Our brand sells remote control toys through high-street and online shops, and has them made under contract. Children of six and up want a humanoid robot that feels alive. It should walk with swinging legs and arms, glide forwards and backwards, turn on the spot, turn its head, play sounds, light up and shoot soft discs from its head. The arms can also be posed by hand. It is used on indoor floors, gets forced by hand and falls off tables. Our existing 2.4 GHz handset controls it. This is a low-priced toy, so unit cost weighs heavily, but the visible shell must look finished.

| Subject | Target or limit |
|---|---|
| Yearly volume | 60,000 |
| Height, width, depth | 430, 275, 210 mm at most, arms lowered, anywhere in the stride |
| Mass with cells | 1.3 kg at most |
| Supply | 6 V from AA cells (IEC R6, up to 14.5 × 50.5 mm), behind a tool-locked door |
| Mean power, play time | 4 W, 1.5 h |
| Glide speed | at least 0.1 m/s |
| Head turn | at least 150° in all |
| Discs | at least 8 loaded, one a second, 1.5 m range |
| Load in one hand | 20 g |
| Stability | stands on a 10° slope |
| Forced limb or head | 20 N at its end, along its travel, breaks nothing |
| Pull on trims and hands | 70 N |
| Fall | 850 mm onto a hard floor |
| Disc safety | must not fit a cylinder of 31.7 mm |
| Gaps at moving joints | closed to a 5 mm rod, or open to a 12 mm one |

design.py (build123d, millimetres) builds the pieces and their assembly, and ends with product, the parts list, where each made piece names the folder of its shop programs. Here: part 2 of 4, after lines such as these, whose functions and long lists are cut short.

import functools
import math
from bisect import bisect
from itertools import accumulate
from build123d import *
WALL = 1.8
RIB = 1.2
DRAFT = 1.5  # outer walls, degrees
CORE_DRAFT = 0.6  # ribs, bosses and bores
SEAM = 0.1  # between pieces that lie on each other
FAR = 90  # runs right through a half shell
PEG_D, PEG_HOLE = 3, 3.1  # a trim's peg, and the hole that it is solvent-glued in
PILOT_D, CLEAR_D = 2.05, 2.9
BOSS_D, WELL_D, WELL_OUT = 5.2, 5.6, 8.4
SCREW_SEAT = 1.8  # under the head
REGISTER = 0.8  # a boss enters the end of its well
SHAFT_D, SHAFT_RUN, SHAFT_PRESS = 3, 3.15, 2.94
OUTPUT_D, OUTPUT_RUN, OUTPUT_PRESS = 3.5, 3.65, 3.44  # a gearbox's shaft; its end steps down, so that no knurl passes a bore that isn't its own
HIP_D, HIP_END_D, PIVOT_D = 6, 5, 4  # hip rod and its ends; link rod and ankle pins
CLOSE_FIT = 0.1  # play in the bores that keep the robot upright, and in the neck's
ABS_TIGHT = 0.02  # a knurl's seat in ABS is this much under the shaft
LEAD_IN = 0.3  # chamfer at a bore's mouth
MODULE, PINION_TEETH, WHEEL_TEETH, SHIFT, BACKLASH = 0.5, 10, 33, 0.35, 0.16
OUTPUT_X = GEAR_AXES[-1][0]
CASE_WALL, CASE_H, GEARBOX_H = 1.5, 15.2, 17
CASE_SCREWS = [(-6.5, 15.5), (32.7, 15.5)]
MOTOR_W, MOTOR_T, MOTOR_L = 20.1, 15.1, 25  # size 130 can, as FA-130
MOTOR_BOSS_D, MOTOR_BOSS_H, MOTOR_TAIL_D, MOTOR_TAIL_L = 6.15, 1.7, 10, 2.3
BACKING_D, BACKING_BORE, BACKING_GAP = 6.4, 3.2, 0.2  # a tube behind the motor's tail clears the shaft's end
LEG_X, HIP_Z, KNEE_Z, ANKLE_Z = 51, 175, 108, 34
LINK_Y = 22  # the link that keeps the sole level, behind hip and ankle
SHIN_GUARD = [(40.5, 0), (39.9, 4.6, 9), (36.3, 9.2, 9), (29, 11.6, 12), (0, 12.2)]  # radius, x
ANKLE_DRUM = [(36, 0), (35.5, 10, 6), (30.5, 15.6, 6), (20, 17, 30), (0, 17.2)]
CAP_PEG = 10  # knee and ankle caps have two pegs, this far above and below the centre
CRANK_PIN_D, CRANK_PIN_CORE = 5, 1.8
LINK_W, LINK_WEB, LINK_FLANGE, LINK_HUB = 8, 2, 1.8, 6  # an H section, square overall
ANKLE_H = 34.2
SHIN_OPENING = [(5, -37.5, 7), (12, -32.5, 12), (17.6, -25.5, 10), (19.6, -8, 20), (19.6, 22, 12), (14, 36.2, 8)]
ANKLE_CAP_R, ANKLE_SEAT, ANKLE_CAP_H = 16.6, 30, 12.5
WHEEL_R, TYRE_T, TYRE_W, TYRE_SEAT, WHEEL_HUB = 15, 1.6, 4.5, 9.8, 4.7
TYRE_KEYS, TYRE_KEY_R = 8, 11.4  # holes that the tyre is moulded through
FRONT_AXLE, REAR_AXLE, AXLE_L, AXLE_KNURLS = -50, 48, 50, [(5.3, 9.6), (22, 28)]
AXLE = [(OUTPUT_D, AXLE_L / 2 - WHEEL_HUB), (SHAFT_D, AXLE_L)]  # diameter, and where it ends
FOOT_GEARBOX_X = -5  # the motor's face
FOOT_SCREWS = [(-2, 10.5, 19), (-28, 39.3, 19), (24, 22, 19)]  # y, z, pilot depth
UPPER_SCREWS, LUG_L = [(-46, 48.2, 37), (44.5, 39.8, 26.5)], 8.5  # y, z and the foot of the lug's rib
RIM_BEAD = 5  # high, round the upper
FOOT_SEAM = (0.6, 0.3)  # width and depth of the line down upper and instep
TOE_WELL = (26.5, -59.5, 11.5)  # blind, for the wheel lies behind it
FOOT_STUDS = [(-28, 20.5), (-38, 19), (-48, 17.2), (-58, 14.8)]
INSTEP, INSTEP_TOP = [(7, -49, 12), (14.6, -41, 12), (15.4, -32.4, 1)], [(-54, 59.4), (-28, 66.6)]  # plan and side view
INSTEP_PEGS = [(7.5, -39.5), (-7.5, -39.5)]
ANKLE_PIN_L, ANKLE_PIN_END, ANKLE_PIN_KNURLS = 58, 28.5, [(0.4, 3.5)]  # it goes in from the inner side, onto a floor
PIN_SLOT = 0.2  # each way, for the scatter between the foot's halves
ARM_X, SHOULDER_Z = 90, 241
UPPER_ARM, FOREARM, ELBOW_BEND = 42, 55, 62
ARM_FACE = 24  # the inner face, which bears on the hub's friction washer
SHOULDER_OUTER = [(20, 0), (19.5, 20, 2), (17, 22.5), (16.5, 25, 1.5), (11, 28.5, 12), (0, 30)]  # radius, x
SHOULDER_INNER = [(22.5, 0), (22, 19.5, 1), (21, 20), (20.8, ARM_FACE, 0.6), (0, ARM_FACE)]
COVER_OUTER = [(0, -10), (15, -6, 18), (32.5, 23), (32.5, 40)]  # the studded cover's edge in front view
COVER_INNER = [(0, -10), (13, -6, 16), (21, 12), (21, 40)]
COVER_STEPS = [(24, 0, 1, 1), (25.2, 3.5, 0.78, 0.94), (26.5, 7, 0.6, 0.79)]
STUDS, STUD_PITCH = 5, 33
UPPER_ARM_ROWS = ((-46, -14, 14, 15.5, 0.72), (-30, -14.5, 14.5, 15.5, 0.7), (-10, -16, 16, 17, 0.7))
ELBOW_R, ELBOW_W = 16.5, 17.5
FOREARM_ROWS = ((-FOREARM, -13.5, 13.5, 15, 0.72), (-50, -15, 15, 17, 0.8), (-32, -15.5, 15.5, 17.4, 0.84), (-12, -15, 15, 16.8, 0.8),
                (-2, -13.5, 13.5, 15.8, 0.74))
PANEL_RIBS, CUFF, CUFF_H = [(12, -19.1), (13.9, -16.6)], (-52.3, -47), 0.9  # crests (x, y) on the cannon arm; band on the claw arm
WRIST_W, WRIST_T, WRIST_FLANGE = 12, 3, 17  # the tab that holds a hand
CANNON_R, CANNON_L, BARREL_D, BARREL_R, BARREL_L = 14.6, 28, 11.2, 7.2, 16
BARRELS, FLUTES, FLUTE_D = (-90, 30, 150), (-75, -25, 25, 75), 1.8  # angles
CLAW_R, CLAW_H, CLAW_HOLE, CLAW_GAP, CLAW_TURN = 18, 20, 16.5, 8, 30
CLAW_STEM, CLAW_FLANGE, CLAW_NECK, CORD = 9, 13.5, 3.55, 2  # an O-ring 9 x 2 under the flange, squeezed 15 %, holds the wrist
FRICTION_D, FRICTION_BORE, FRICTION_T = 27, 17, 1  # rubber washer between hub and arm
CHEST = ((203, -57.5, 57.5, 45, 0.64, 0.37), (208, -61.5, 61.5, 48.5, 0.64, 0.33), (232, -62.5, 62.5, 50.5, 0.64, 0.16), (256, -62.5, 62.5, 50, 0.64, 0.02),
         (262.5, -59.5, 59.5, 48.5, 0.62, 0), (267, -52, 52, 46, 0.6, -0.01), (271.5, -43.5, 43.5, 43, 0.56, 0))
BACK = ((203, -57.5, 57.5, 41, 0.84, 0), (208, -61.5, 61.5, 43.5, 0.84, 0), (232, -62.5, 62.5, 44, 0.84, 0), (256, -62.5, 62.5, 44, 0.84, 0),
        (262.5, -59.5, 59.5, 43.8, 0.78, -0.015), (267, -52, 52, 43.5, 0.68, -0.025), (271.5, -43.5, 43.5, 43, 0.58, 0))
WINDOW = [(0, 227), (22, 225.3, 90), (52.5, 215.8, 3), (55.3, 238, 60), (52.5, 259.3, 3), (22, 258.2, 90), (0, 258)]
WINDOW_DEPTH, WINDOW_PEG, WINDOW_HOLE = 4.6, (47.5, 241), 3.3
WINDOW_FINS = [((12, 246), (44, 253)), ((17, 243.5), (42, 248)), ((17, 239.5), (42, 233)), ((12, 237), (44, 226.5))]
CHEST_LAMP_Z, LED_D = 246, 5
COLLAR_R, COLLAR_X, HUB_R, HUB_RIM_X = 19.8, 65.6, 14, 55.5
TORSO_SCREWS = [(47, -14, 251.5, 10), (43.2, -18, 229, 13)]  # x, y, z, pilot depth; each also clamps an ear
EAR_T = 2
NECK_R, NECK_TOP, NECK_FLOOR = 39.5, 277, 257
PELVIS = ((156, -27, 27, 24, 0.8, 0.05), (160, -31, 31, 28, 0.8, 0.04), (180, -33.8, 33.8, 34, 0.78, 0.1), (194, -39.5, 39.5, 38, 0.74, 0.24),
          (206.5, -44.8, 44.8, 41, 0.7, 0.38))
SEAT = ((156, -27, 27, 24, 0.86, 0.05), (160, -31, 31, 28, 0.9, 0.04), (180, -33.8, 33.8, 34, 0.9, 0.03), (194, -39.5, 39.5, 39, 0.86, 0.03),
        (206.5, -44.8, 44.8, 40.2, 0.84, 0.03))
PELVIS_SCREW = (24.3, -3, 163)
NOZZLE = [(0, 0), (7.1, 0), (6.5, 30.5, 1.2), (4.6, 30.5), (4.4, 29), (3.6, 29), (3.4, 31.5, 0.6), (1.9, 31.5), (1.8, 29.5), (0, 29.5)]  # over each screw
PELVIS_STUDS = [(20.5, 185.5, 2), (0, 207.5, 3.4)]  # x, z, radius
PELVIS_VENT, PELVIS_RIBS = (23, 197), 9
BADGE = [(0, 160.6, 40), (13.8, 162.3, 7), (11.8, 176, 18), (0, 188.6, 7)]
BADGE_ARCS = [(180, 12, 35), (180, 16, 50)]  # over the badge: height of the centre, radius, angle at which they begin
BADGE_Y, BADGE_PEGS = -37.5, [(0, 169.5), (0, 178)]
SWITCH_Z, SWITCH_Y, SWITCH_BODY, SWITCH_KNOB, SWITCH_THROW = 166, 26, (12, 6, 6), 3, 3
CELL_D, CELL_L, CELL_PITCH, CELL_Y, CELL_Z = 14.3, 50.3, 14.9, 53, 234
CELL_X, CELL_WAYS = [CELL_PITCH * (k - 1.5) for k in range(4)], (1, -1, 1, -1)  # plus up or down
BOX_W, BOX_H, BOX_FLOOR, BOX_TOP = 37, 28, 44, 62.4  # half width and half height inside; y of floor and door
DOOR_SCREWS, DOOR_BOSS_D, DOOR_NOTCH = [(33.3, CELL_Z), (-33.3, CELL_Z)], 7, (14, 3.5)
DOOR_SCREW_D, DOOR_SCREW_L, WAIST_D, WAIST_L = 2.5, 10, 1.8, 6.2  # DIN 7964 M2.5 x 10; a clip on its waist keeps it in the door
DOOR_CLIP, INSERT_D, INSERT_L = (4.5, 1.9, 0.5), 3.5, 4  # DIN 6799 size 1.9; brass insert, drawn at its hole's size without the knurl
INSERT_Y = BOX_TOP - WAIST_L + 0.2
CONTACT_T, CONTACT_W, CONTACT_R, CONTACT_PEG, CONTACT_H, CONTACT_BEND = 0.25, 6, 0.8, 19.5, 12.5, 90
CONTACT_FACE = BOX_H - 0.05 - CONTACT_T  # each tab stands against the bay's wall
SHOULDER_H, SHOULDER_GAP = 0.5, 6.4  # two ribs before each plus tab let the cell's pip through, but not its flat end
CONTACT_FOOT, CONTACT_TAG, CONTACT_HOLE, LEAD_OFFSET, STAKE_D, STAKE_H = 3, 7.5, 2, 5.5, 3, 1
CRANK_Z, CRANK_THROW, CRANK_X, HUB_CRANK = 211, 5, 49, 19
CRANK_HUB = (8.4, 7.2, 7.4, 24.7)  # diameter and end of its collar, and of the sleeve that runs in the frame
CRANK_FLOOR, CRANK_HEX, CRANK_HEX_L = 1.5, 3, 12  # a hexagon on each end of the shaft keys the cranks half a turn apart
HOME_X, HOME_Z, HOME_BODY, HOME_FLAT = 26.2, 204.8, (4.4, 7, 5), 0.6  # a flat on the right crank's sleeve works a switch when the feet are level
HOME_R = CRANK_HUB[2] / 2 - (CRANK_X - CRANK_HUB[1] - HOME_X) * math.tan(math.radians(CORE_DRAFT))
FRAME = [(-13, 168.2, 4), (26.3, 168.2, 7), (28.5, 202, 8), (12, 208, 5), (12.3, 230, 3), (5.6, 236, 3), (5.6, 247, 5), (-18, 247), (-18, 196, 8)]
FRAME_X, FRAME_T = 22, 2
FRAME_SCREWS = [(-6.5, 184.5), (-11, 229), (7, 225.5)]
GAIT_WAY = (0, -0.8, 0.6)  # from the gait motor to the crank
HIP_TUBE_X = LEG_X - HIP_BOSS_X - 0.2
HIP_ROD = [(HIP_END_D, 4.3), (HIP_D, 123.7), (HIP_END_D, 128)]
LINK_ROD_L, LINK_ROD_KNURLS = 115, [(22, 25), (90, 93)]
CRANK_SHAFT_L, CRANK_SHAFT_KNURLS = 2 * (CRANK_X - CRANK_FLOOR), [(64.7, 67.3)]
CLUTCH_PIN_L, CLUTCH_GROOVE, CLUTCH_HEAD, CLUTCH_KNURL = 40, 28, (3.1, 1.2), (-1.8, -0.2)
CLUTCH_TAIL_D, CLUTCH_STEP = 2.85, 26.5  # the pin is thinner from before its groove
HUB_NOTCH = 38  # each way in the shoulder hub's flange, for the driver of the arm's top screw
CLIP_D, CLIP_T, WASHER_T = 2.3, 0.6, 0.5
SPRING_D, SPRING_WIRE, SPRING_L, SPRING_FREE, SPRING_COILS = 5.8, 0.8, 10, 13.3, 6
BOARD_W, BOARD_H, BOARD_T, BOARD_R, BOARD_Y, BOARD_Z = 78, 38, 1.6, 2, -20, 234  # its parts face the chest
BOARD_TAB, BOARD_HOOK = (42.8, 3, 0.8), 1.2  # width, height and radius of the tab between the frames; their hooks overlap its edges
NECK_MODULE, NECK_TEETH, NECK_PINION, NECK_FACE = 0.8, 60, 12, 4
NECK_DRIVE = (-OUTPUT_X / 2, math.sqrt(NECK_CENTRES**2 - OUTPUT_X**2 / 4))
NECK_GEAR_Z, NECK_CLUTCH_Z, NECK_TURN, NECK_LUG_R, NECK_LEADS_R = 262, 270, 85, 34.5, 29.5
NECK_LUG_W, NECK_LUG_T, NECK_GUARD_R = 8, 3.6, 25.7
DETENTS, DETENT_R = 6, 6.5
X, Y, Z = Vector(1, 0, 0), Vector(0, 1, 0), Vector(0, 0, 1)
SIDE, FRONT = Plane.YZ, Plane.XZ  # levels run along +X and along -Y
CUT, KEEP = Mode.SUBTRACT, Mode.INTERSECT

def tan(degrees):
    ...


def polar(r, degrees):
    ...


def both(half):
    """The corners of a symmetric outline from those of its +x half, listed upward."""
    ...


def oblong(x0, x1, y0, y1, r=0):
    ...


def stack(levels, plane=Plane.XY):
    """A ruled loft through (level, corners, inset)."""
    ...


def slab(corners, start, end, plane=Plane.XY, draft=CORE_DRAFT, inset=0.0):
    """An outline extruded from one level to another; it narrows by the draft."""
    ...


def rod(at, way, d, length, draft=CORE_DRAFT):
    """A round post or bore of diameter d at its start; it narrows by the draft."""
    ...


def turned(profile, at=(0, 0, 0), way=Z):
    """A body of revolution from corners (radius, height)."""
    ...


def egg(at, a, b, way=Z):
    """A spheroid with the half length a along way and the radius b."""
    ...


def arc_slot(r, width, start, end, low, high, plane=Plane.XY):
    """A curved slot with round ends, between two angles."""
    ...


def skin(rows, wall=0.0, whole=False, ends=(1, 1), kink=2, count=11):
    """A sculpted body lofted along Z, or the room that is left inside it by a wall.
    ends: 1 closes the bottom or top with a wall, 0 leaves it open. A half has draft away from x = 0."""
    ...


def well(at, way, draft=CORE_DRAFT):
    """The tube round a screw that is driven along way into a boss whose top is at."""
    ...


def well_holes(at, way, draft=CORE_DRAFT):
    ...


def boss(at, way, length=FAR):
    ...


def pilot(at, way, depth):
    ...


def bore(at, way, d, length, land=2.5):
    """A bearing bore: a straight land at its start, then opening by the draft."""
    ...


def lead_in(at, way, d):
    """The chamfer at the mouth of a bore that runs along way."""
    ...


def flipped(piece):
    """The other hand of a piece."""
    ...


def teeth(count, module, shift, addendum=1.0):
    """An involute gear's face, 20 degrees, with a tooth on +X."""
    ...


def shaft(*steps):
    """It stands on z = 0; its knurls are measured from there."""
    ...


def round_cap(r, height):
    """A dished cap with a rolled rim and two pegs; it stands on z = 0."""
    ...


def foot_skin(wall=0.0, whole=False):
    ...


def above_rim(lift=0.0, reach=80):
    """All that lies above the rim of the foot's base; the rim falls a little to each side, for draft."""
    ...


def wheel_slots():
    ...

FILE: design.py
def foot_half(inner, geared):
    """The +x half of a foot's base. The screws go in from the inner side; geared: it takes the gearbox, else the motor."""
    axles = [Vector(0, y, WHEEL_R) for y in (FRONT_AXLE, REAR_AXLE)]
    ankle, lid = Vector(ANKLE_SEAT, 0, ANKLE_H), GEARBOX_H - FOOT_GEARBOX_X
    pins = [Vector(0, y, ANKLE_H) for y in (0, LINK_Y)]
    pegs = [ankle + Z * CAP_PEG * s for s in (1, -1)]
    joints = [Vector(REGISTER if inner else -REGISTER, y, z) for y, z, _ in FOOT_SCREWS]
    motor = Vector(0, FRONT_AXLE + OUTPUT_X, WHEEL_R)
    starts, runs = (lid + 0.2 if geared else WHEEL_HUB + 0.3, WHEEL_HUB + 0.3), (OUTPUT_RUN if geared else SHAFT_RUN, SHAFT_RUN)
    tail, pin_head = motor + X * (MOTOR_L + MOTOR_TAIL_L + FOOT_GEARBOX_X + BACKING_GAP), ANKLE_PIN_L - ANKLE_PIN_END
    with BuildPart() as p:
        add(foot_skin())
        if not inner:
            add([turned([(0, -3), (2.3, -3), (2.2, 1.6, 1.9), (0, 1.6)], (surface_x(foot_skin(), y, z), y, z), X) for y, z in FOOT_STUDS])
        with BuildPart(mode=CUT):
            add(foot_skin(WALL))
            add(rod(ankle - X * WALL, X, 2 * (ANKLE_CAP_R + 0.2 + WALL), 15, -DRAFT), mode=CUT)
            add([rod(at + X * x, X, d + 2.9, FAR, -CORE_DRAFT) for at, x, d in zip(axles, starts, runs)], mode=CUT)
            add([rod(at + X * (x + 0.3), X, PIVOT_D + 3.4, FAR, -CORE_DRAFT) for at, x in zip(pins, (ANKLE_DRUM[-1][1], LINK_HUB))], mode=CUT)
            add([well(at, -X) if inner else boss(at + X * REGISTER, X) for at in joints], mode=CUT)
            if inner:
                add(rod(Vector(TOE_WELL) - X * WALL, X, WELL_OUT, 15, -CORE_DRAFT), mode=CUT)
            else:  # ribs under the lugs for the upper; the heel's begins beside the wheel
                add([slab(oblong(y - 0.8, y + 0.8, foot, z + 2), TYRE_W * (foot < 2 * WHEEL_R), FAR, SIDE, -0.5) for y, z, foot in UPPER_SCREWS], mode=CUT)
            if geared:  # a rib behind the gearbox and one over it keep it from turning
                add([slab(oblong(motor.Y + 10.7, motor.Y + 10.7 + CASE_WALL, 17.5, 27), 12, FAR, SIDE, -0.5), slab(oblong(-43, -35, 34.7, 34.7 + WALL), 12,
                        FAR, SIDE, -0.5)], mode=CUT)
            add(rod(motor + X * (lid + 0.2), X, 3.2, FAR, -CORE_DRAFT) if geared else rod(tail, X, BACKING_D, FAR, -CORE_DRAFT), mode=CUT)
        add(above_rim(), mode=CUT)
        add(rod(ankle, X, 2 * (ANKLE_CAP_R + 0.2), 15, -DRAFT), mode=CUT)
        if inner:
            add([h for at in joints for h in well_holes(at, -X)] + [rod(TOE_WELL, X, WELL_D, 15, -CORE_DRAFT)], mode=CUT)
        else:
            add([rod(at + X * REGISTER, -X, BOSS_D, REGISTER, 0) for at in joints])
            add([pilot(at, X, depth) for at, (_, _, depth) in zip(joints, FOOT_SCREWS)], mode=CUT)
            for y, z, foot in UPPER_SCREWS:
                add([rod((0, y, z), X, BOSS_D, LUG_L, -CORE_DRAFT), slab(oblong(y - 0.8, y + 0.8, max(foot, 2 * WHEEL_R + 1), z - 2), 0, LUG_L, SIDE, -0.5)])
                add(pilot((0, y, z), X, 7.2), mode=CUT)
        for at, x, d in zip(axles, starts, runs):
            add([rod(at + X * (AXLE_L / 2 + 0.4), -X, d, AXLE_L / 2 + 0.4 - x, -0.5), lead_in(at + X * x, X, d + 0.15)], mode=CUT)
        for at in pins:  # tight in the inner half, and a close fit in the outer
            if inner:
                add([bore(at + X * pin_head, -X, PIVOT_D - ABS_TIGHT, pin_head, 3.5), lead_in(at + X * pin_head, -X, PIVOT_D),
                     rod(at + X * pin_head, X, PIVOT_D + 3 * LEAD_IN, 12, -DRAFT)], mode=CUT)
            else:
                add(bore(at + X * ANKLE_PIN_END, -X, PIVOT_D + CLOSE_FIT, ANKLE_PIN_END, 3.5), mode=CUT)
                if at.Y:  # the link's pin lies in a level slot, and its boss is cored beyond the pin's end
                    r = (PIVOT_D + CLOSE_FIT) / 2
                    add([slab(oblong(at.Y - r - PIN_SLOT, at.Y + r + PIN_SLOT, at.Z - r, at.Z + r, r - SEAM), ANKLE_PIN_END, 0, SIDE, -CORE_DRAFT),
                         rod(at + X * ANKLE_PIN_END, X, PIVOT_D - 1, surface_x(foot_skin(), at.Y, at.Z) - ANKLE_PIN_END - WALL)], mode=CUT)
        add([rod(at, -X, PEG_HOLE, 3, 0) for at in pegs] + [rod(tail, X, BACKING_BORE, 9)] * (not geared), mode=CUT)
        add(wheel_slots(), mode=CUT)
    return p.part


def surface_x(body, y, z):
    """Where a line along X leaves a body."""
    return max(point.X for point, _ in body.find_intersection_points(Axis((0, y, z), X)))


def make_left_foot_outer():
    return foot_half(False, False)


def make_left_foot_inner():
    return flipped(foot_half(True, True))


def make_right_foot_outer():
    return flipped(foot_half(False, True))


def make_right_foot_inner():
    return foot_half(True, False)


def upper_screw_hole(y, z):
    seat = Vector(SCREW_SEAT + SEAM, y, z)
    with BuildPart() as p:
        add([rod(seat, X, WELL_D - 0.4, 60, -CORE_DRAFT), rod(seat, -X, CLEAR_D, SCREW_SEAT + 0.5, 0)])
    return p.solid()


def seam_line(floor, end):
    """A groove down the middle, from the toe to y = end."""
    with BuildPart() as p:
        add(slab(oblong(-FAR, end, 30, FAR), -FOOT_SEAM[0] / 2, FOOT_SEAM[0] / 2, SIDE, 0))
        add(floor, mode=CUT)
    return p.part


def make_right_foot_upper():
    with BuildPart() as p:
        add(foot_skin(-0.6, True))
        add(above_rim(RIM_BEAD, 90), mode=CUT)
        add(foot_skin(0, True))
        add(seam_line(foot_skin(FOOT_SEAM[1], True), INSTEP[0][1]), mode=CUT)
        with BuildPart(mode=CUT):
            add(foot_skin(WALL, True))
            for y, z, _ in UPPER_SCREWS:  # a tunnel round each screw, and a pocket for its lug
                add(slab(oblong(SEAM, 45, y - 4.6, y + 4.6), z - 4.1, 70, draft=-CORE_DRAFT), mode=CUT)
                add(slab(oblong(-9.5, 0, y - 3.4, y + 3.4), z - 4, z + 3.1, draft=CORE_DRAFT))
        add(above_rim(SEAM), mode=KEEP)
        for y, z, _ in UPPER_SCREWS:
            add([upper_screw_hole(y, z), slab(oblong(15, 45, y - 2.9, y + 2.9, 1.5), z, 70, draft=-DRAFT)], mode=CUT)
        add([slab(both(SHIN_OPENING), 42, 70, draft=DRAFT), *(rod((*at, 50), Z, PEG_HOLE, 12, 0) for at in INSTEP_PEGS)], mode=CUT)
    return p.part


def make_left_foot_upper():
    return flipped(make_right_foot_upper())


def instep_skin(wall=0.0):
    with BuildPart() as p:
        add(stack([(48, both(INSTEP), wall - 0.5), (68, both(INSTEP), wall + 0.6)]))
        add(slab([*((y, z - wall) for y, z in INSTEP_TOP), *((y, 75) for y, _ in INSTEP_TOP[::-1])], -20, 20, SIDE, 0), mode=CUT)
    return p.solid()


def guard_room():
    """Where the shin's guard turns in the foot."""
    half = [(r + 1, x + 1, *rest) for r, x, *rest in SHIN_GUARD[1:-1]]
    return turned([(0, -half[-1][1]), *((r, -x, *rest) for r, x, *rest in half[::-1]), *half, (0, half[-1][1])], (0, 0, ANKLE_H), X)


def make_instep_trim():
    with BuildPart() as p:
        add(instep_skin())
        add([instep_skin(1.5), seam_line(instep_skin(FOOT_SEAM[1]), INSTEP[-1][1] - 2)], mode=CUT)
        add([foot_skin(-0.05, True), guard_room()], mode=CUT)
        add([rod((*at, 62.7), -Z, PEG_D, 11.4) for at in INSTEP_PEGS])
    return p.part


def make_ankle_cap():
    return round_cap(ANKLE_CAP_R, ANKLE_CAP_H)


def tyred_wheel(below, above):
    """A hub, a web with holes for the tyre, and a ring that the tyre's mould shuts on."""
    r, half, web = WHEEL_R - TYRE_T, TYRE_W / 2, WALL / 2
    side = [(3, web), (TYRE_SEAT - 1.4, web), (TYRE_SEAT - 1.4, half), (TYRE_SEAT, half), (TYRE_SEAT, web), (r, web)]
    with BuildPart() as p:
        add(turned([(0, above), (2.9, above), *side, *((x, -z) for x, z in side[::-1]), (2.9, -below), (0, -below)]))
        with PolarLocations(TYRE_KEY_R, TYRE_KEYS):
            Cylinder(0.8, TYRE_W, mode=CUT)
    return p.part


def make_wheel():
    """It is pressed on the axle's knurl, up to the shoulder."""
    with BuildPart() as p:
        add(tyred_wheel(WHEEL_HUB, WHEEL_HUB))
        for way in (Z, -Z):
            add([bore((0, 0, 0), way, SHAFT_PRESS, 6, 3), lead_in(way * WHEEL_HUB, -way, SHAFT_PRESS)], mode=CUT)
    return p.part


def make_tyre():
    with BuildPart() as p:
        add(turned([(TYRE_SEAT, -TYRE_W / 2), (WHEEL_R, -TYRE_W / 2, 0.5), (WHEEL_R, TYRE_W / 2, 0.5), (TYRE_SEAT, TYRE_W / 2)]))
        add(tyred_wheel(WHEEL_HUB, WHEEL_HUB), mode=CUT)
    return p.part


def make_heel_wheel():
    """Bare and crowned, so that it slides sideways when the robot turns."""
    side = [(2.9, WHEEL_HUB), (3, WALL / 2), (WHEEL_R - 2, WALL / 2), (WHEEL_R - 2, TYRE_W / 2), (WHEEL_R, TYRE_W / 2, 1.2)]
    with BuildPart() as p:
        add(turned([(0, WHEEL_HUB), *side, *((x, -z, *r) for x, z, *r in side[::-1]), (0, -WHEEL_HUB)]))
        add(rod((WHEEL_R / 2, 0, -WHEEL_HUB), Z, 2.2, WHEEL_HUB, -1))  # takes the gate, clear of all that the wheel passes
        for way in (Z, -Z):
            add([bore((0, 0, 0), way, SHAFT_RUN, 6, 2.5), lead_in(way * WHEEL_HUB, -way, SHAFT_RUN)], mode=CUT)
    return p.part


def make_drive_axle():
    return shaft(*AXLE)


def make_ankle_pin():
    return shaft((PIVOT_D, ANKLE_PIN_L))


# ---------------------------------------------------------------- arms

ELBOW = Pos(0, 0, -UPPER_ARM) * Rot(-ELBOW_BEND, 0, 0)  # the forearm hangs down from here


def shoulder_cover(inner, step, wall):
    radius, rise, part = step[0] - wall, step[1], step[2 + inner]
    edge = COVER_INNER if inner else COVER_OUTER
    end = edge[-1][0]
    with BuildPart() as p:
        add(turned([(0, 0), (radius, 0), (radius - 0.5, end / 2, 40), (radius - (1.2 if inner else 3), end + 1), (0, end + 1)], way=X))
        add(slab(both([(x * part, z + rise + x * 0.02, *r) for x, z, *r in edge]), -30, 30, FRONT, 0, wall), mode=KEEP)
    return p.solid()


def forearm_details(inner, cannon, wall):
    """The cannon arm's raised panel, ribs and side pod, or the claw arm's cuff; all in the forearm's own frame."""
    if cannon:
        panel = lambda y: [(-8, -12), (y, -17, 1), (y, -44, 1), (-8, -49)]
        pod = oblong(-10, 8, -46, -14, 3.5)
        raised = stack([(0, panel(-20.5), wall), (9.5 - wall / 2, panel(-20.2), wall), (14.5 - wall, panel(-13.5), wall)], SIDE)
        ribs = [slab(oblong(y, -9, -43, -18, 1.2), 0, x, SIDE, DRAFT) for x, y in PANEL_RIBS]
        return [raised] + ribs * (wall < 1) + [stack([(0, pod, wall), (17 - wall, pod, wall + 0.4), (20 - wall, pod, wall + 3)], SIDE)] * inner
    if wall > 1:
        return []
    with BuildPart() as cuff:
        add(skin(FOREARM_ROWS, wall - CUFF_H))
        add(slab(oblong(-20, -5, *CUFF), 0, 25, SIDE, DRAFT, wall), mode=KEEP)
    return [cuff.solid()]


def arm_skin(inner, cannon, wall=0.0):
    barrel = [(0, 0), *((r and r - wall, x and x - wall, *rest) for r, x, *rest in (SHOULDER_INNER if inner else SHOULDER_OUTER))]
    elbow = [(0, 0), (ELBOW_R - wall, 0), (ELBOW_R - 0.5 - wall, ELBOW_W - wall + 3.5 * inner, 2), (0, ELBOW_W - wall + 3.5 * inner)]
    with BuildPart() as p:
        add([shoulder_cover(inner, step, wall) for step in (COVER_STEPS if wall < 1 else COVER_STEPS[::2])])
        add([turned(barrel, way=X), turned(elbow, (0, 0, -UPPER_ARM), X), skin(UPPER_ARM_ROWS, wall, count=5)])
        add([ELBOW * s for s in (skin(FOREARM_ROWS, wall), *forearm_details(inner, cannon, wall))])
    return p.solid()


def arm_screws():
    """y, z and pilot depth of the three screws."""
    wrist = (ELBOW * Pos(0, 0, -38)).position
    return [(0, 16.7, 17), (0, -UPPER_ARM, 14.5), (wrist.Y, wrist.Z, 14.5)]


def arm_half(inner, cannon):
    """The +x half of an arm. The screws go in from the inner side."""
    joints = [Vector(REGISTER if inner else -REGISTER, y, z) for y, z, _ in arm_screws()]
    with BuildPart() as p:
        add(arm_skin(inner, cannon))
        with BuildPart():  # studs on the cover; piston on the claw arm
            add([Rot(STUD_PITCH * (k - STUDS // 2), 0, 0) * egg((0, 0, COVER_STEPS[-1][0] - 2.4), 8, 4.6, X) for k in range(STUDS)])
            if not cannon:
                add([ELBOW * s for s in (egg((0, -14.5, -22), 11, 5.2), egg((0, -15.5, -34), 5, 3.6), egg((0, -14.6, -31), 8, 2.6, X),
                                         egg((0, -14.2, -16), 8.5, 3.2, X))])
            add(slab(oblong(-FAR, FAR, -FAR, FAR), 0, FAR, SIDE, 0), mode=KEEP)
        with BuildPart(mode=CUT):
            add(arm_skin(inner, cannon, WALL))
            add([well(at, -X) if inner else boss(at + X * REGISTER, X) for at in joints], mode=CUT)
            if inner:  # a ribbed cup takes the clutch spring's push
                add(turned([(3.4, ARM_FACE - 7), (4.6, ARM_FACE - 7), (4.7, ARM_FACE), (3.3, ARM_FACE)], way=X), mode=CUT)
                add([Rot(45 + 90 * k, 0, 0) * slab(oblong(4, 26, -RIB / 2, RIB / 2), ARM_FACE - 6.5, ARM_FACE, SIDE, -0.5) for k in range(4)], mode=CUT)
                add(slab(oblong(-3.2, 3.2, joints[0].Z, 26), 13, ARM_FACE, SIDE, -0.5), mode=CUT)  # ties the top well to the wall
        notch = oblong(-WRIST_T / 2 - SEAM, WRIST_T / 2 + SEAM, -FOREARM - 1, -FOREARM + 3)
        add(ELBOW * (slab(notch, 0, WRIST_W / 2 + SEAM, SIDE, 0.5) if cannon else rod((0, 0, -FOREARM - 1), Z, CLAW_STEM + 0.25, 4, 0)), mode=CUT)
        if inner:
            add([h for at in joints for h in well_holes(at, -X)], mode=CUT)
            add(rod((ARM_FACE, 0, 0), -X, SHAFT_RUN, 3, 0), mode=CUT)
            add(turned(oblong(10, 11, 0, 0.5), (ELBOW_W + 3.1, 0, -UPPER_ARM), X), mode=CUT)
        else:
            add([rod(at + X * REGISTER, -X, BOSS_D, REGISTER, 0) for at in joints])
            add([pilot(at, X, depth + REGISTER) for at, (_, _, depth) in zip(joints, arm_screws())], mode=CUT)
    return p.part


def make_left_arm_outer():
    return arm_half(False, False)


def make_left_arm_inner():
    return flipped(arm_half(True, False))


def make_right_arm_outer():
    return flipped(arm_half(False, True))


def make_right_arm_inner():
    return arm_half(True, True)


def wrist_tab():
    """The T-shaped tab that the arm's halves close on; the wrist's face is z = 0."""
    corners = both([(WRIST_W / 2, -0.3), (WRIST_W / 2, WALL + 0.3), (WRIST_FLANGE / 2, WALL + 0.4), (WRIST_FLANGE / 2, WALL + 3, 0.8)])
    with BuildPart() as p:
        add(slab(corners, -WRIST_T, WRIST_T, FRONT, 0))
        add(slab(oblong(-WRIST_FLANGE, WRIST_FLANGE, -WRIST_T / 2, WRIST_T / 2), -0.3, WALL + 4), mode=KEEP)
    return p.part


def make_cannon():
    r, barrels = CANNON_R, [polar(BARREL_R, a) for a in BARRELS]
    with BuildPart() as p:
        add(turned([(0, -0.3), (r - 1.6, -0.3), (r - 1.4, -8), (r - 0.2, -8.5), (r, -12), (r - 0.2, -15.5), (r - 1.4, -16), (r - 1.7, -CANNON_L + 3),
                    (r - 3, -CANNON_L), (0, -CANNON_L)]))
        for start, end, out in ((-8.7, -1.2, r - 0.5), (-15.3, -21, r - 0.4), (-15.3, -CANNON_L + 3.5, r - 1)):  # ribbed bands
            with PolarLocations(0, 18):
                add(slab(oblong(r - 2.4, out, -1.1, 1.1), start, end))
        add([turned([(0, 3), (BARREL_D / 2, 3), (BARREL_D / 2 - 0.3, -BARREL_L + 3, 1), (BARREL_D / 2 - 1.4, -BARREL_L + 2.6),
                     (BARREL_D / 2 - 1.6, -BARREL_L, 0.6), (2.2, -BARREL_L), (2.1, -BARREL_L + 1.2), (0, -BARREL_L + 1.2)], (*at, -CANNON_L + 1))
                     for at in barrels])
        add([rod(Vector(*at, -CANNON_L - 2) + polar(BARREL_D / 2 + 0.1, a + b), -Z, FLUTE_D, BARREL_L, -CORE_DRAFT) for at, a in zip(barrels, BARRELS)
             for b in FLUTES], mode=CUT)
        with BuildPart(mode=CUT):
            add(rod((0, 0, 0), -Z, 2 * (r - 3.2), CANNON_L - WALL, 1.2))
            add([rod((*at, -CANNON_L + WALL), -Z, 6, BARREL_L - 2.6, 1.2) for at in barrels])
            add(slab(oblong(-r, r, -WRIST_T / 2, WRIST_T / 2), -0.3, -CANNON_L - BARREL_L, draft=-CORE_DRAFT), mode=CUT)
        add(wrist_tab())
    return p.part


def make_claw():
    """A hexagonal C on a round stem; the wrist's face is z = 0."""
    corners = [(*polar(CLAW_R, 60 * k + 2 * CLAW_TURN), 1.5) for k in range(6)]
    middle = Plane(origin=(0, 0, -polar(CLAW_R, 30)[0] - 0.03), x_dir=X, z_dir=-Y)
    mouth = Plane(origin=middle.origin, x_dir=middle.from_local_coords(polar(1, CLAW_TURN)) - middle.origin, z_dir=-Y)
    slot = lambda grow: oblong(-30, 0, -CLAW_GAP / 2 - grow, CLAW_GAP / 2 + grow)
    half = CLAW_H / 2
    with BuildPart() as p:
        add(stack([(-half, corners, 0.3), (0, corners, 0), (half - 1, corners, 0.3), (half, corners, 1.2)], middle))
        add([slab(oblong(13.5, 19.5, 4.5, 9.5, 2), 0, side * 5, middle, DRAFT) for side in (1, -1)])  # knuckle
        add(turned([(0, -1.5), (CLAW_STEM / 2, -1.5), (CLAW_STEM / 2, CLAW_NECK), (CLAW_FLANGE / 2, CLAW_NECK + 0.06), (CLAW_FLANGE / 2, CLAW_NECK + WALL),
                    (0, CLAW_NECK + WALL + 0.1)]))
        add(slab(oblong(-2, 2, 0.6, CLAW_NECK - 0.2, 0.6), 2, -CLAW_STEM, FRONT, -CORE_DRAFT), mode=CUT)
        add([rod(middle.origin, Y * side, CLAW_HOLE, half, -1) for side in (1, -1)] + [slab(slot(0), 0, side * half, mouth, -1) for side in (1, -1)], mode=CUT)
        with BuildPart(mode=CUT):  # cored from below
            add(slab(corners, -half, half - 2, middle, inset=2))
            add([rod(middle.origin + Y * half, -Y, CLAW_HOLE + 3.4, CLAW_H, -1.2), slab(slot(1.8), -half, half, mouth, -CORE_DRAFT)], mode=CUT)
    return p.part


# ---------------------------------------------------------------- torso

FACING = {1: Rot(0, 0, -90), -1: Rot(0, 0, 90)}  # turns a skin's +x to the front (1) or to the back (-1)
GAIT_BOX = Plane(origin=Vector(FRAME_X - GEARBOX_H, 0, CRANK_Z) - Vector(GAIT_WAY) * OUTPUT_X, x_dir=GAIT_WAY, z_dir=X).location
NECK_BOX = Pos(NECK_DRIVE[0] + OUTPUT_X, NECK_DRIVE[1], NECK_FLOOR - GEARBOX_H) * Rot(0, 0, 180)


def torso_skin(side, wall=0.0):
    with BuildPart() as p:
        add(rod((wall - COLLAR_X, 0, SHOULDER_Z), X, 2 * (COLLAR_R - wall), 2 * (COLLAR_X - wall), 0))
        add(stack([(0, oblong(-COLLAR_X, COLLAR_X, 200, 280), wall), (side * 25, oblong(-COLLAR_X, COLLAR_X, 200, 280), wall + 0.3)], FRONT), mode=KEEP)
        add(FACING[side] * skin(CHEST if side > 0 else BACK, wall, kink=1.5, count=15))
        if side < 0:
            box = oblong(-BOX_W - WALL, BOX_W + WALL, CELL_Z - BOX_H - WALL, CELL_Z + BOX_H + WALL, 3)
            add(slab(box, wall - BOX_FLOOR, -20, FRONT, CORE_DRAFT, wall - 0.6) if wall > 1 else slab(box, -20, wall - BOX_TOP, FRONT, inset=wall - 0.7))
    return p.solid()


def chest_face(depth):
    """A plain shell behind (depth > 0) or before the chest's face, which window and recess follow."""
    return FACING[1] * skin(tuple((z, -w, w, d, 0.64, 0) for z, w, d in ((208, 62, 49.2), (236, 62.5, 50.5), (264, 62.4, 49.8))), depth, ends=(0, 0), kink=0.2,
                            count=5)


def window_patch(inset, outer, inner, draft, start=18):
    """What lies inside the window's outline between two depths behind the chest's face."""
    with BuildPart() as p:
        add(slab(both(WINDOW), start, 60, FRONT, draft, inset + (start - 33) * tan(draft)))
        if outer is not None:
            add(chest_face(outer), mode=KEEP)
        add(chest_face(inner), mode=CUT)
    return p.solid()


def pelvis_skin(side, wall=0.0):
    return FACING[side] * skin(PELVIS if side > 0 else SEAT, wall, ends=(1, int(wall < 1)), kink=1.5)


def surface_y(body, x, z):
    """Where a line from the front meets a body."""
    return min(point.Y for point, _ in body.find_intersection_points(Axis((x, 0, z), Y)))


def torso_openings(side):
    """Neck, shoulder hubs, pelvis and hip levers."""
    levers = [slab(oblong(s * (CRANK_X - 2.9), s * (LEG_X + 2.3), 195, 214), 0, side * 13, FRONT) for s in (1, -1)]
    hubs = [rod((s * (COLLAR_X - 3), 0, SHOULDER_Z), X * s, 2 * HUB_R + 0.4, 4, 0) for s in (1, -1)]
    return [rod((0, 0, 265), Z, 2 * NECK_R + 0.4, 12, 0), *levers, *hubs, pelvis_skin(side, -0.3)]


def make_torso_front():
    floor = chest_face(WINDOW_DEPTH)
    on_floor = lambda x, z: Vector(x, surface_y(floor, x, z), z)
    lamp, pegs = on_floor(0, CHEST_LAMP_Z), [on_floor(s * WINDOW_PEG[0], WINDOW_PEG[1]) for s in (1, -1)]
    posts = [(Vector(s * x, y, z), depth) for x, y, z, depth in TORSO_SCREWS for s in (1, -1)]
    with BuildPart() as p:
        add(torso_skin(1))
        with BuildPart(mode=CUT):
            add(torso_skin(1, WALL))
            add(window_patch(-WALL, None, WINDOW_DEPTH + WALL, -DRAFT), mode=CUT)
            add([boss(at, -Y) for at, _ in posts] + [rod(at + Y * 5.5, -Y, d, 12, -CORE_DRAFT) for at, d in ((lamp, 7.6), *((peg, 5.8) for peg in pegs))],
                mode=CUT)
        with BuildPart(mode=CUT):  # the recess behind the window, with its fins
            add(window_patch(-SEAM, None, WINDOW_DEPTH, -DRAFT))
            with BuildPart(mode=CUT):
                add([slab([(s * a[0], a[1] - 0.7), (s * b[0], b[1] - 0.7), (s * b[0], b[1] + 0.7), (s * a[0], a[1] + 0.7)], 20, 55, FRONT, 0) for a,
                     b in WINDOW_FINS for s in (1, -1)])
                add(slab(oblong(-8, 8, 233, 254, 5), 30, 55, FRONT, 0))
                add(chest_face(WINDOW_DEPTH - 1.2), mode=KEEP)
        add(torso_openings(1), mode=CUT)
        add([pilot(at, -Y, depth) for at, depth in posts] + [bore(at + Y * 5.5, -Y, d, 9) for at,
                d in ((lamp, LED_D + SEAM), *((peg, WINDOW_HOLE) for peg in pegs))], mode=CUT)
    return p.part


def make_chest_window():
    x, z = WINDOW_PEG
    pegs = [Vector(s * x, surface_y(chest_face(WINDOW_DEPTH), x, z) + 2.5, z) for s in (1, -1)]
    with BuildPart() as p:
        add(window_patch(0.45, -0.8, WINDOW_DEPTH - SEAM, 1.2, 22.5))
        with BuildPart(mode=CUT):
            add(slab(both(WINDOW), 18, 60, FRONT, 1.2, 1.8))
            add(chest_face(0.8), mode=KEEP)
            add([rod(at, -Y, PEG_D, 15, -1.2) for at in pegs], mode=CUT)
        add([rod(at, -Y, PEG_D, 4, -1.2) for at in pegs] + [rod(at, Y, PEG_D, 2.8, 0) for at in pegs])
    return p.part


def contact_pegs():
    return [(x, CELL_Z + s * CONTACT_PEG) for x in CELL_X for s in (1, -1)]


def contact_peg(x, z, staked):
    """A peg through a contact's foot; its tip is melted down to a head."""
    r, neck = CONTACT_HOLE / 2 - 0.05, CONTACT_T + 0.02
    head = [(r, neck), (STAKE_D / 2, neck), (STAKE_D / 2, neck + STAKE_H), (0, neck + STAKE_H)]
    tip = neck + STAKE_H * (STAKE_D / 2 / r) ** 2
    return turned([(0, 0), (r, 0), *(head if staked else [(r, tip), (0, tip)])], (x, BOX_FLOOR, z), Y)

def make_torso_back(staked=True):
    joints = [Vector(s * x, y + EAR_T + REGISTER, z) for x, y, z, _ in TORSO_SCREWS for s in (1, -1)]
    tail = (NECK_BOX * Pos(0, 0, -MOTOR_L - MOTOR_TAIL_L)).position
    bay = oblong(-BOX_W, BOX_W, CELL_Z - BOX_H, CELL_Z + BOX_H, 1.5)
    with BuildPart() as p:
        add(torso_skin(-1))
        with BuildPart(mode=CUT):
            add(torso_skin(-1, WALL))
            add([well(at, -Y) for at in joints], mode=CUT)
            add([slab(oblong(tail.X + x0, tail.X + x1, tail.Z - low, tail.Z - high), 2 - tail.Y, -FAR, FRONT, -0.5)
                 for x0, x1, low, high in ((2, 3.3, 5, 0.25), (-3.3, -2, 5, 0.25), (-2.5, 2.5, 3.8, 2.5))], mode=CUT)  # two rails under the neck motor's tail
        add([rod(at - Y * REGISTER, Y, WELL_OUT, -at.Y + REGISTER, -CORE_DRAFT) for at in joints])
        add([h for at in joints for h in well_holes(at, -Y)[:2]] + torso_openings(-1), mode=CUT)
        with BuildPart(mode=CUT):  # the bay, with ribs under the cells, pegs for the contacts and bosses for the door
            add(slab(bay, -BOX_FLOOR, -BOX_TOP, FRONT, -CORE_DRAFT))
            add([slab(oblong(-BOX_W - 1, BOX_W + 1, z - 0.6, z + 0.6), -BOX_FLOOR, -CELL_Y + 2, FRONT) for z in (CELL_Z - 11, CELL_Z + 11)], mode=CUT)
            add([rod((x, CELL_Y, CELL_Z - 20), Z, CELL_D + 0.3, 40, 0) for x in CELL_X])
            add([contact_peg(x, z, staked) for x, z in contact_pegs()], mode=CUT)
            add([rod((x, BOX_TOP - WALL, z), -Y, DOOR_BOSS_D, 17, -CORE_DRAFT) for x, z in DOOR_SCREWS], mode=CUT)
            for x, up in zip(CELL_X, CELL_WAYS):  # shoulders at the plus end
                add([slab(oblong(x + s * SHOULDER_GAP / 2, x + s * (SHOULDER_GAP / 2 + RIB + 0.3), CELL_Z + up * (CONTACT_FACE - SHOULDER_H - 0.08),
                                 CELL_Z + up * (BOX_H + 1)), -BOX_FLOOR, -CELL_Y - 5, FRONT, 0.5) for s in (1, -1)], mode=CUT)
            for x, z in DOOR_SCREWS:  # a web behind each boss, and ledges for the door's corners
                add([slab(oblong(x, 1.13 * x, z + dz - w, z + dz + w), WALL - BOX_TOP, -BOX_FLOOR, FRONT, -CORE_DRAFT) for dz,
                     w in ((0, 2), (23, 0.6), (-23, 0.6))], mode=CUT)
        for x, z in DOOR_SCREWS:  # room for the clip, the insert's seat, and room for the screw's tip
            add([rod((x, BOX_TOP - WALL - DOOR_CLIP[2] - SEAM, z), Y, DOOR_CLIP[0] + 0.3, 1, 0), bore((x, INSERT_Y - INSERT_L, z), Y, INSERT_D - 0.06, 10, 2),
                 rod((x, INSERT_Y, z), -Y, DOOR_SCREW_D + 0.4, INSERT_Y - BOX_FLOOR)], mode=CUT)
        add([rod((x, BOX_FLOOR, CELL_Z + CONTACT_PEG - LEAD_OFFSET), -Y, 2.4, 3, 0) for x in (CELL_X[0], CELL_X[-1])], mode=CUT)
        add(slab(oblong(-DOOR_NOTCH[0] / 2, DOOR_NOTCH[0] / 2, CELL_Z - BOX_H - 4, CELL_Z - BOX_H + 0.5), DOOR_NOTCH[1] - BOX_TOP, -BOX_TOP, FRONT, -10),
            mode=CUT)  # a fingernail gets under the door here
    return p.part


def make_battery_door():
    with BuildPart() as p:
        add(slab(oblong(-BOX_W, BOX_W, CELL_Z - BOX_H, CELL_Z + BOX_H, 1.5), WALL - BOX_TOP, -BOX_TOP, FRONT, inset=SEAM))
        add([slab(oblong(-14, 14, CELL_Z + z - 0.7, CELL_Z + z + 0.7, 0.6), -BOX_TOP, -BOX_TOP - 0.6, FRONT, 10) for z in range(-9, 10, 3)])
        add([rod((x, BOX_TOP, z), -Y, DOOR_SCREW_D + 0.2, WALL, 0) for x, z in DOOR_SCREWS], mode=CUT)
    return p.part


def hip_openings(side):
    """Round the frame's hip tubes; behind them a slot for the link rod's tubes and the leads."""
    r, end = HIP_D / 2 + 2.2, PIVOT_D / 2 + 2.3
    if side > 0:
        return [rod((-40, 0, HIP_Z), X, 2 * r, 80, 0)]
    return [slab([(-1, HIP_Z - r), (LINK_Y + end, HIP_Z - end + 0.1, 4), (LINK_Y + end, HIP_Z + end - 0.1, 4), (-1, HIP_Z + r)], -40, 40, SIDE, 0)]


def pelvis_half(side):
    """side 1 is the front. Both close round the frame's hip bosses."""
    joints = [Vector(s * PELVIS_SCREW[0], *PELVIS_SCREW[1:]) for s in (1, -1)]
    nozzles = [(at.X, 0, at.Z) for at in joints if side > 0]
    with BuildPart() as p:
        add([pelvis_skin(side), *(turned(NOZZLE, at, -Y) for at in nozzles)])
        with BuildPart(mode=CUT):
            add([pelvis_skin(side, WALL), *(rod(at, -Y, 10.6, 27.2, 1) for at in nozzles)])
            add([boss(at, -Y) if side > 0 else well(at, -Y, DRAFT) for at in joints], mode=CUT)
            if side < 0:  # webs under the wells
                add([slab(oblong(at.X - 3, at.X + 6, at.Z - 8, at.Z - 1), 0, -FAR, FRONT, -DRAFT) for at in joints], mode=CUT)
        add(hip_openings(side), mode=CUT)
    return p.part, joints


def make_pelvis_front():
    shell, joints = pelvis_half(1)
    face = pelvis_skin(1)
    on_face = lambda x, z: Vector(x, surface_y(face, x, z), z)
    with BuildPart() as p:
        add(shell)
        add([turned([(0, -1.2), (r + 0.1, -1.2), (r, 1, 0.9), (0, 1)], on_face(s * x, z), -Y) for x, z, r in PELVIS_STUDS for s in ((1, -1) if x else (1,))])
        with BuildPart():  # arcs, oval bosses, and ribs under the chest
            add([Pos(0, 0, z) * arc_slot(r, 1.8, start, 180 - start, 20, 50, FRONT) for z, r, start in BADGE_ARCS])
            add([slab(oblong(s * PELVIS_VENT[0] - 6, s * PELVIS_VENT[0] + 6, PELVIS_VENT[1] - 3.6, PELVIS_VENT[1] + 3.6, 3.5), 20, 50, FRONT, 0)
                 for s in (1, -1)])
            add([slab(oblong(x - 1, x + 1, 213 - x * x / 170, 221.5 - x * x / 170), 20, 50, FRONT, 0)
                 for x in (7 * (k - PELVIS_RIBS // 2) for k in range(PELVIS_RIBS)) if x])
            add(pelvis_skin(1, -0.8), mode=KEEP)
            add(pelvis_skin(1, 0.9), mode=CUT)
            add(FACING[1] * skin(CHEST, -0.4, kink=1.5, count=15), mode=CUT)
        add([pilot(at, -Y, 19) for at in joints] + [rod((x, -25, z), -Y, PEG_HOLE, 15, 0) for x, z in BADGE_PEGS], mode=CUT)
    return p.part


def make_pelvis_back():
    shell, joints = pelvis_half(-1)
    w, h, _ = SWITCH_BODY
    body = oblong(-w / 2, w / 2, SWITCH_Z - h / 2, SWITCH_Z + h / 2)
    with BuildPart() as p:
        add(shell)
        add([rod(at - Y * REGISTER, Y, WELL_OUT, REGISTER - at.Y, -DRAFT) for at in joints] + [slab(body, -SWITCH_Y - 4, 4 - SWITCH_Y, FRONT, inset=-1.6)])
        add([h for at in joints for h in well_holes(at, -Y, DRAFT)], mode=CUT)
        add([slab(body, -SWITCH_Y, 5 - SWITCH_Y, FRONT, -CORE_DRAFT, -0.03), slab(body, -SWITCH_Y - 1.6, -40, FRONT, -DRAFT, 0.5)], mode=CUT)
        add(slab(oblong(-3.3, 3.3, SWITCH_Z - 1.8, SWITCH_Z + 1.8), -SWITCH_Y, -SWITCH_Y - 2, FRONT, 0), mode=CUT)
    return p.part


def badge_skin(wall=0.0):
    return stack([(26, both(BADGE), wall - 0.3), (-BADGE_Y - 1.2 - wall, both(BADGE), wall), (-BADGE_Y - wall, both(BADGE), wall + 1.3)], FRONT)


def make_badge():
    with BuildPart() as p:
        add(badge_skin())
        add([badge_skin(1.5), pelvis_skin(1, -0.05), slab(both(BADGE), -BADGE_Y, -BADGE_Y - 0.4, FRONT, 20, 3.8)], mode=CUT)
        add([rod((x, BADGE_Y + 1, z), Y, PEG_D, 9.5) for x, z in BADGE_PEGS])
    return p.part


def home_window():
    """The home switch's plunger enters the crank's tube here."""
    return slab(oblong(-1.6, 1.6, HOME_Z - 0.8, CRANK_Z - 2.5), FRAME_X, HOME_X + 1.4, SIDE, 3)


def board_hook(up):
    """It takes the board's top (up: 1) or bottom edge."""
    edge, face, back = BOARD_H / 2 + SEAM, BOARD_Y - BOARD_T - SEAM, BOARD_Y + SEAM
    lip, plate = edge - SEAM - BOARD_HOOK, FRAME[-1][0]
    corners = [(plate + 9, edge - 8), (plate + 3, edge + 2.5, 1), (face - 2, edge + 2.5, 1), (face - 2, lip), (face, lip), (face, edge), (back, edge),
               (back, lip), (plate, lip), (plate, edge - 8)]
    return slab([(y, BOARD_Z + up * v, *r) for y, v, *r in corners], FRAME_X + FRAME_T, FRAME_X, SIDE, 0)


def frame_half(geared):
    """The +x half of the black frame; geared: it carries the gait gearbox and takes the screws' heads, else the home switch."""
    outer = FRAME_X + FRAME_T
    x, ear_y, ear_z, _ = TORSO_SCREWS[1]
    mounts = [(GAIT_BOX * Pos(*at)).position for at in CASE_SCREWS]
    joints = [Vector(0, y, z) for y, z in FRAME_SCREWS]
    tail = (GAIT_BOX * Pos(0, 0, -MOTOR_L - MOTOR_TAIL_L - BACKING_GAP)).position
    tubes = [(0, SHOULDER_Z, CRANK_X, 7, CLUTCH_TAIL_D + CLOSE_FIT), (0, CRANK_Z, CRANK_X - CRANK_HUB[1] - 0.3, 11.2, CRANK_HUB[2] + CLOSE_FIT),
             (0, HIP_Z, HIP_TUBE_X, HIP_D + 4, HIP_D - ABS_TIGHT), (LINK_Y, HIP_Z, HIP_TUBE_X, PIVOT_D + 4.2, PIVOT_D - ABS_TIGHT)]  # y, z, end, outside, bore
    with BuildPart() as p:
        add([slab(FRAME, outer, FRAME_X, SIDE, 0), board_hook(1), board_hook(-1)])
        with BuildPart():  # flange round the upper part
            add(slab(FRAME, FRAME_X, 8, SIDE))
            add([slab(FRAME, FRAME_X, 8, SIDE, -CORE_DRAFT, 1.6), slab(oblong(-30, 30, 160, 234), FRAME_X, 8, SIDE, -CORE_DRAFT)], mode=CUT)
        add([rod((outer, y, z), X, d, end - outer) for y, z, end, d, _ in tubes])
        add(slab(oblong(3, LINK_Y - 2, HIP_Z - 0.9, HIP_Z + 0.9), outer, HIP_TUBE_X - 2, SIDE))  # web between the rods
        add(slab(oblong(ear_y, ear_y + EAR_T, ear_z - 4.6, ear_z + 4.6), x + 4.2, outer, SIDE, -0.5))
        tie = [(ear_y + 0.3, ear_z + 4), (ear_y + 1.7, ear_z + 4), (ear_y + 1.7, SHOULDER_Z - 1.4, 1), (-2.5, SHOULDER_Z - 1.4), (-2.5, SHOULDER_Z),
               (ear_y + 0.3, SHOULDER_Z, 2.4)]
        add(slab(tie, x - 4.8, outer, SIDE, -0.5))  # ties the shoulder's tube to the ear
        for s in (1, -1):  # gussets behind the ear
            with BuildPart():
                add(slab(oblong(ear_y + 0.5, ear_y + 12, ear_z + s * 4.1 - 0.65, ear_z + s * 4.1 + 0.65), x - 4.6, outer, SIDE, -0.5))
                add(slab([(outer, ear_y), (x - 4.6, ear_y), (x - 4.6, ear_y + 3), (outer, ear_y + 11)], ear_z - 6, ear_z + 6, draft=0), mode=KEEP)
        add([rod((x, ear_y - 1, ear_z), Y, CLEAR_D, 5, 0), slab(oblong(ear_y - 1, ear_y + 4, ear_z - CLEAR_D / 2, ear_z + CLEAR_D / 2), x, x + 5, SIDE, -1)],
            mode=CUT)
        if geared:
            add([rod(at - X * REGISTER, X, WELL_OUT, FRAME_X + REGISTER, -CORE_DRAFT) for at in joints])
            add([h for at in joints for h in well_holes(at, -X)] + [rod((FRAME_X, at.Y, at.Z), X, CLEAR_D, FRAME_T, 0) for at in mounts], mode=CUT)
        else:
            add([boss(at, X, FRAME_X) for at in joints])
            add([pilot(at, X, FRAME_X) for at in joints], mode=CUT)
            add([rod((-tail.X, tail.Y, tail.Z), -X, MOTOR_TAIL_D + 0.4, 1, 0), rod((FRAME_X, tail.Y, tail.Z), X, BACKING_BORE, FRAME_T, 0)], mode=CUT)
            t, w, h = HOME_BODY
            add(slab(oblong(-w / 2 - 1.4, w / 2 + 1.4, HOME_Z - h, CRANK_Z - 3), outer, outer + t, SIDE))
            add([slab(oblong(-w / 2, w / 2, HOME_Z - h - 1, HOME_Z), outer, outer + t, SIDE, -CORE_DRAFT), home_window()], mode=CUT)
        for y, z, end, _, d in tubes:
            add([bore((end, y, z), -X, d, end - FRAME_X, 3.5), lead_in((end, y, z), -X, d) if z > HIP_Z else lead_in((FRAME_X, y, z), X, d + 0.2)], mode=CUT)
    return p.part


def make_left_frame():
    return frame_half(True)


def make_right_frame():
    return flipped(frame_half(False))


def make_gait_crank():
    """Its face is z = 0, and the pin stands on +X. The floor of its bore stops on the shaft's end."""
    collar_d, collar, sleeve_d, end = CRANK_HUB
    socket, hex_end, flat = hexagon(CRANK_HEX - 0.08), CRANK_FLOOR + CRANK_HEX_L, HOME_R - HOME_FLAT
    with BuildPart() as p:
        add([rod((0, 0, 0), -Z, 2 * CRANK_THROW + CRANK_PIN_D + 0.6, 2.4, 0), rod((0, 0, -2.4), -Z, collar_d + 0.1, collar - 2.4),
             rod((0, 0, -collar), -Z, sleeve_d, end - collar), rod((CRANK_THROW, 0, 0), Z, CRANK_PIN_D, 4)])
        add([stack([(-CRANK_FLOOR, socket, 0), (-CRANK_FLOOR - 3, socket, 0), (-hex_end, socket, (3 - CRANK_HEX_L) * tan(0.52))]),
             bore((0, 0, -hex_end), -Z, OUTPUT_D - 0.03, end - hex_end),
             lead_in((0, 0, -end), Z, OUTPUT_RUN), rod((CRANK_THROW, 0, 4), -Z, CRANK_PIN_CORE, 4)], mode=CUT)
        add(slab(oblong(-flat, -sleeve_d, -sleeve_d, sleeve_d), 4 - end, -end, draft=-CORE_DRAFT, inset=0.02), mode=CUT)
    return p.part


def make_shoulder_hub():
    """The arm's face is x = 0; the crank hangs down."""
    face, flange = ARM_X - ARM_FACE, COLLAR_X - WALL - 0.3
    boss_end, rim = CLUTCH_GROOVE - SPRING_L - WALL, face - HUB_RIM_X
    seat, spigot = FRICTION_T - 0.05, FRICTION_BORE / 2 - SEAM
    with BuildPart() as p:
        add(turned([(0, 0.35), (spigot, 0.35), (spigot, seat), (HUB_R, seat), (HUB_R, face - flange), (17.3, face - flange), (17.4, rim), (15.6, rim),
                    (15.4, face - flange + WALL), (HUB_R - WALL, face - flange + WALL), (HUB_R - WALL - 0.1, seat + WALL),
                    (3.4, seat + WALL), (3.1, boss_end), (0, boss_end)], way=-X))
        add(slab([(-7, -15), (-3.9, -HUB_CRANK - 3.7, 3), (3.9, -HUB_CRANK - 3.7, 3), (7, -15), (0, -16.5)], -rim, 2.4 - rim, SIDE, 0))
        add(rod((-rim, 0, -HUB_CRANK), -X, CRANK_PIN_D + 0.08, HUB_RIM_X - CRANK_X - 0.3))
        add([bore((0, 0, 0), -X, SHAFT_D + CLOSE_FIT, boss_end), lead_in((-0.35, 0, 0), -X, SHAFT_D + CLOSE_FIT),
             rod((CRANK_X + 0.3 - face, 0, -HUB_CRANK), X, CRANK_PIN_CORE, 5)], mode=CUT)
        with BuildPart(mode=CUT):
            add(slab([(0, 0), polar(30, 90 - HUB_NOTCH), polar(30, 90 + HUB_NOTCH)], 0, -rim - 1, SIDE, DRAFT))
            add(rod((0, 0, 0), -X, 2 * HUB_R, rim + 1, 0), mode=CUT)
    return p.part


def make_friction_washer():
    with BuildPart() as p:
        with BuildSketch():
            Circle(FRICTION_D / 2)
            Circle(FRICTION_BORE / 2, mode=CUT)
        extrude(amount=FRICTION_T)
    return p.part


def make_neck_ring():
    floor = NECK_FLOOR + WALL
    x, ear_y, ear_z, _ = TORSO_SCREWS[0]
    mounts = [(NECK_BOX * Pos(*at)).position for at in CASE_SCREWS]
    lug, guard = NECK_LUG_W / 2, NECK_GEAR_Z + NECK_FACE + 1
    with BuildPart() as p:
        add(turned([(0, NECK_FLOOR), (NECK_R, NECK_FLOOR), (NECK_R - 0.25, NECK_TOP, 1.2), (NECK_R - 2, NECK_TOP), (NECK_R - 2.25, floor), (5, floor),
                    (4.9, floor + 1), (0, floor + 1)]))
        add(rod((0, 0, NECK_FLOOR), -Z, 7, NECK_FLOOR - (NECK_CLUTCH_Z + WALL - CLUTCH_GROOVE + SPRING_L + 2 * WASHER_T), 0))
        for s in (1, -1):
            add(slab([(s * 30, ear_y - 4), (s * (x + 4.5), ear_y - 4, 2), (s * (x + 4.5), ear_y + 7, 2), (s * 37.8, 6)], NECK_FLOOR, floor, draft=0))
            add(slab(oblong(s * x - 4.5, s * x + 4.5, ear_y, ear_y + EAR_T), ear_z - 4.3, NECK_FLOOR, draft=-0.5))
            add([rod((s * x, ear_y - 1, ear_z), Y, CLEAR_D, 4, 0), slab(oblong(s * x - CLEAR_D / 2, s * x + CLEAR_D / 2, ear_y - 1, ear_y + 4), ear_z,
                    ear_z - 5, draft=-1)], mode=CUT)
            add(Rot(0, 0, -s * NECK_TURN) * slab([(s * lug, 33.2), (s * (lug + 1.4), 33.2), (s * (lug + 7), 36.8), (s * lug, 38)], NECK_TOP - 1, floor,
                                                 draft=-0.5))  # stop
            with BuildPart():  # gusset on the ear
                add(slab(oblong(s * 36.4, s * (x + 4), ear_y, ear_y + EAR_T), floor, floor + 9, draft=0.5))
                add(slab([(s * 36, floor), (s * (x + 4.5), floor), (s * 38, floor + 8), (s * 36, floor + 8)], 0, 20, FRONT, 0), mode=KEEP)
        add([Rot(0, 0, a) * slab(oblong(NECK_R - 1, NECK_R + 1.6, -1, 1), NECK_FLOOR, CHEST[-1][0] - WALL - 0.8) for a in (0, 45, 135, 180, 225,
                315)])  # catch under the torso's top
        with BuildPart():  # keeps the leads from the gear
            add(turned([(NECK_GUARD_R - 0.65, floor), (NECK_GUARD_R + 0.65, floor), (NECK_GUARD_R + 0.55, guard), (NECK_GUARD_R - 0.55, guard)]))
            add(slab(oblong(-30, 30, -30, 3), floor, guard), mode=KEEP)
        add([bore((0, 0, floor + 1), -Z, SHAFT_D + CLOSE_FIT, 8), lead_in((0, 0, floor + 1), -Z, SHAFT_D + CLOSE_FIT),
             rod((*NECK_DRIVE, NECK_FLOOR), Z, OUTPUT_D + CLOSE_FIT, WALL, 0), lead_in((*NECK_DRIVE, NECK_FLOOR), Z, OUTPUT_D + CLOSE_FIT),
             *(rod((at.X, at.Y, NECK_FLOOR), Z, CLEAR_D, WALL, 0) for at in mounts)], mode=CUT)
        add(arc_slot(NECK_LEADS_R + 0.3, 6.2, -90 - 70, -90 + 70, NECK_FLOOR, floor), mode=CUT)
    return p.part


def detents(grow=0.0):
    """Wedges on the neck gear, or their notches in the jaw's hub."""
    wedge = slab([(-1.3 - grow, NECK_CLUTCH_Z - 0.3), (1.3 + grow, NECK_CLUTCH_Z - 0.3), (0.25 + grow, NECK_CLUTCH_Z + 0.8 + grow),
                  (-0.25 - grow, NECK_CLUTCH_Z + 0.8 + grow)], DETENT_R - 1.5 - grow, DETENT_R + 1.3 + grow, SIDE, 0)
    return [Rot(0, 0, 360 * k / DETENTS) * wedge for k in range(DETENTS)]


def make_neck_gear():
    thrust, top = NECK_FLOOR + WALL + 1, NECK_GEAR_Z + NECK_FACE
    with BuildPart() as p:
        extrude(Plane.XY.offset(NECK_GEAR_Z) * teeth(NECK_TEETH, NECK_MODULE, -SHIFT), NECK_FACE, dir=Z)
        add(turned([(0, thrust), (3.9, thrust), (4, top - 2), (8.6, top - 2), (8.5, NECK_CLUTCH_Z), (0, NECK_CLUTCH_Z)]))
        add([turned([(4, NECK_GEAR_Z), (20.6, NECK_GEAR_Z), (20.5, top - 2), (6.6, top - 2), (6.5, NECK_CLUTCH_Z - 2), (3.9, NECK_CLUTCH_Z - 2)]),
             bore((0, 0, thrust), Z, SHAFT_D + CLOSE_FIT, 12, 4), lead_in((0, 0, NECK_CLUTCH_Z), -Z, SHAFT_RUN)], mode=CUT)
        add(detents())
    return p.part


def make_neck_pinion():
    with BuildPart() as p:
        extrude(teeth(NECK_PINION, NECK_MODULE, SHIFT, 0.9), NECK_FACE + 1.5, dir=Z)
        add(rod((0, 0, 0), -Z, 6.4, 2.2, 0))
        add([bore((0, 0, NECK_FACE + 1.5), -Z, SHAFT_PRESS, 9, 3), lead_in((0, 0, -2.2), Z, SHAFT_PRESS)], mode=CUT)
    return p.part


def make_hip_rod():
    return shaft(*HIP_ROD)


def make_link_rod():
    return shaft((PIVOT_D, LINK_ROD_L))


def hexagon(across_flats):
    return [polar(across_flats / math.sqrt(3), 60 * k) for k in range(6)]


def make_crank_shaft():
    with BuildPart() as p:
        add(shaft((OUTPUT_D, CRANK_SHAFT_L)))
        for start in (0, CRANK_SHAFT_L - CRANK_HEX_L):
            with BuildPart(mode=CUT):
                add(rod((0, 0, start), Z, 2 * OUTPUT_D, CRANK_HEX_L, 0))
                add(slab(hexagon(CRANK_HEX), start, start + CRANK_HEX_L, draft=0), mode=CUT)
    return p.part
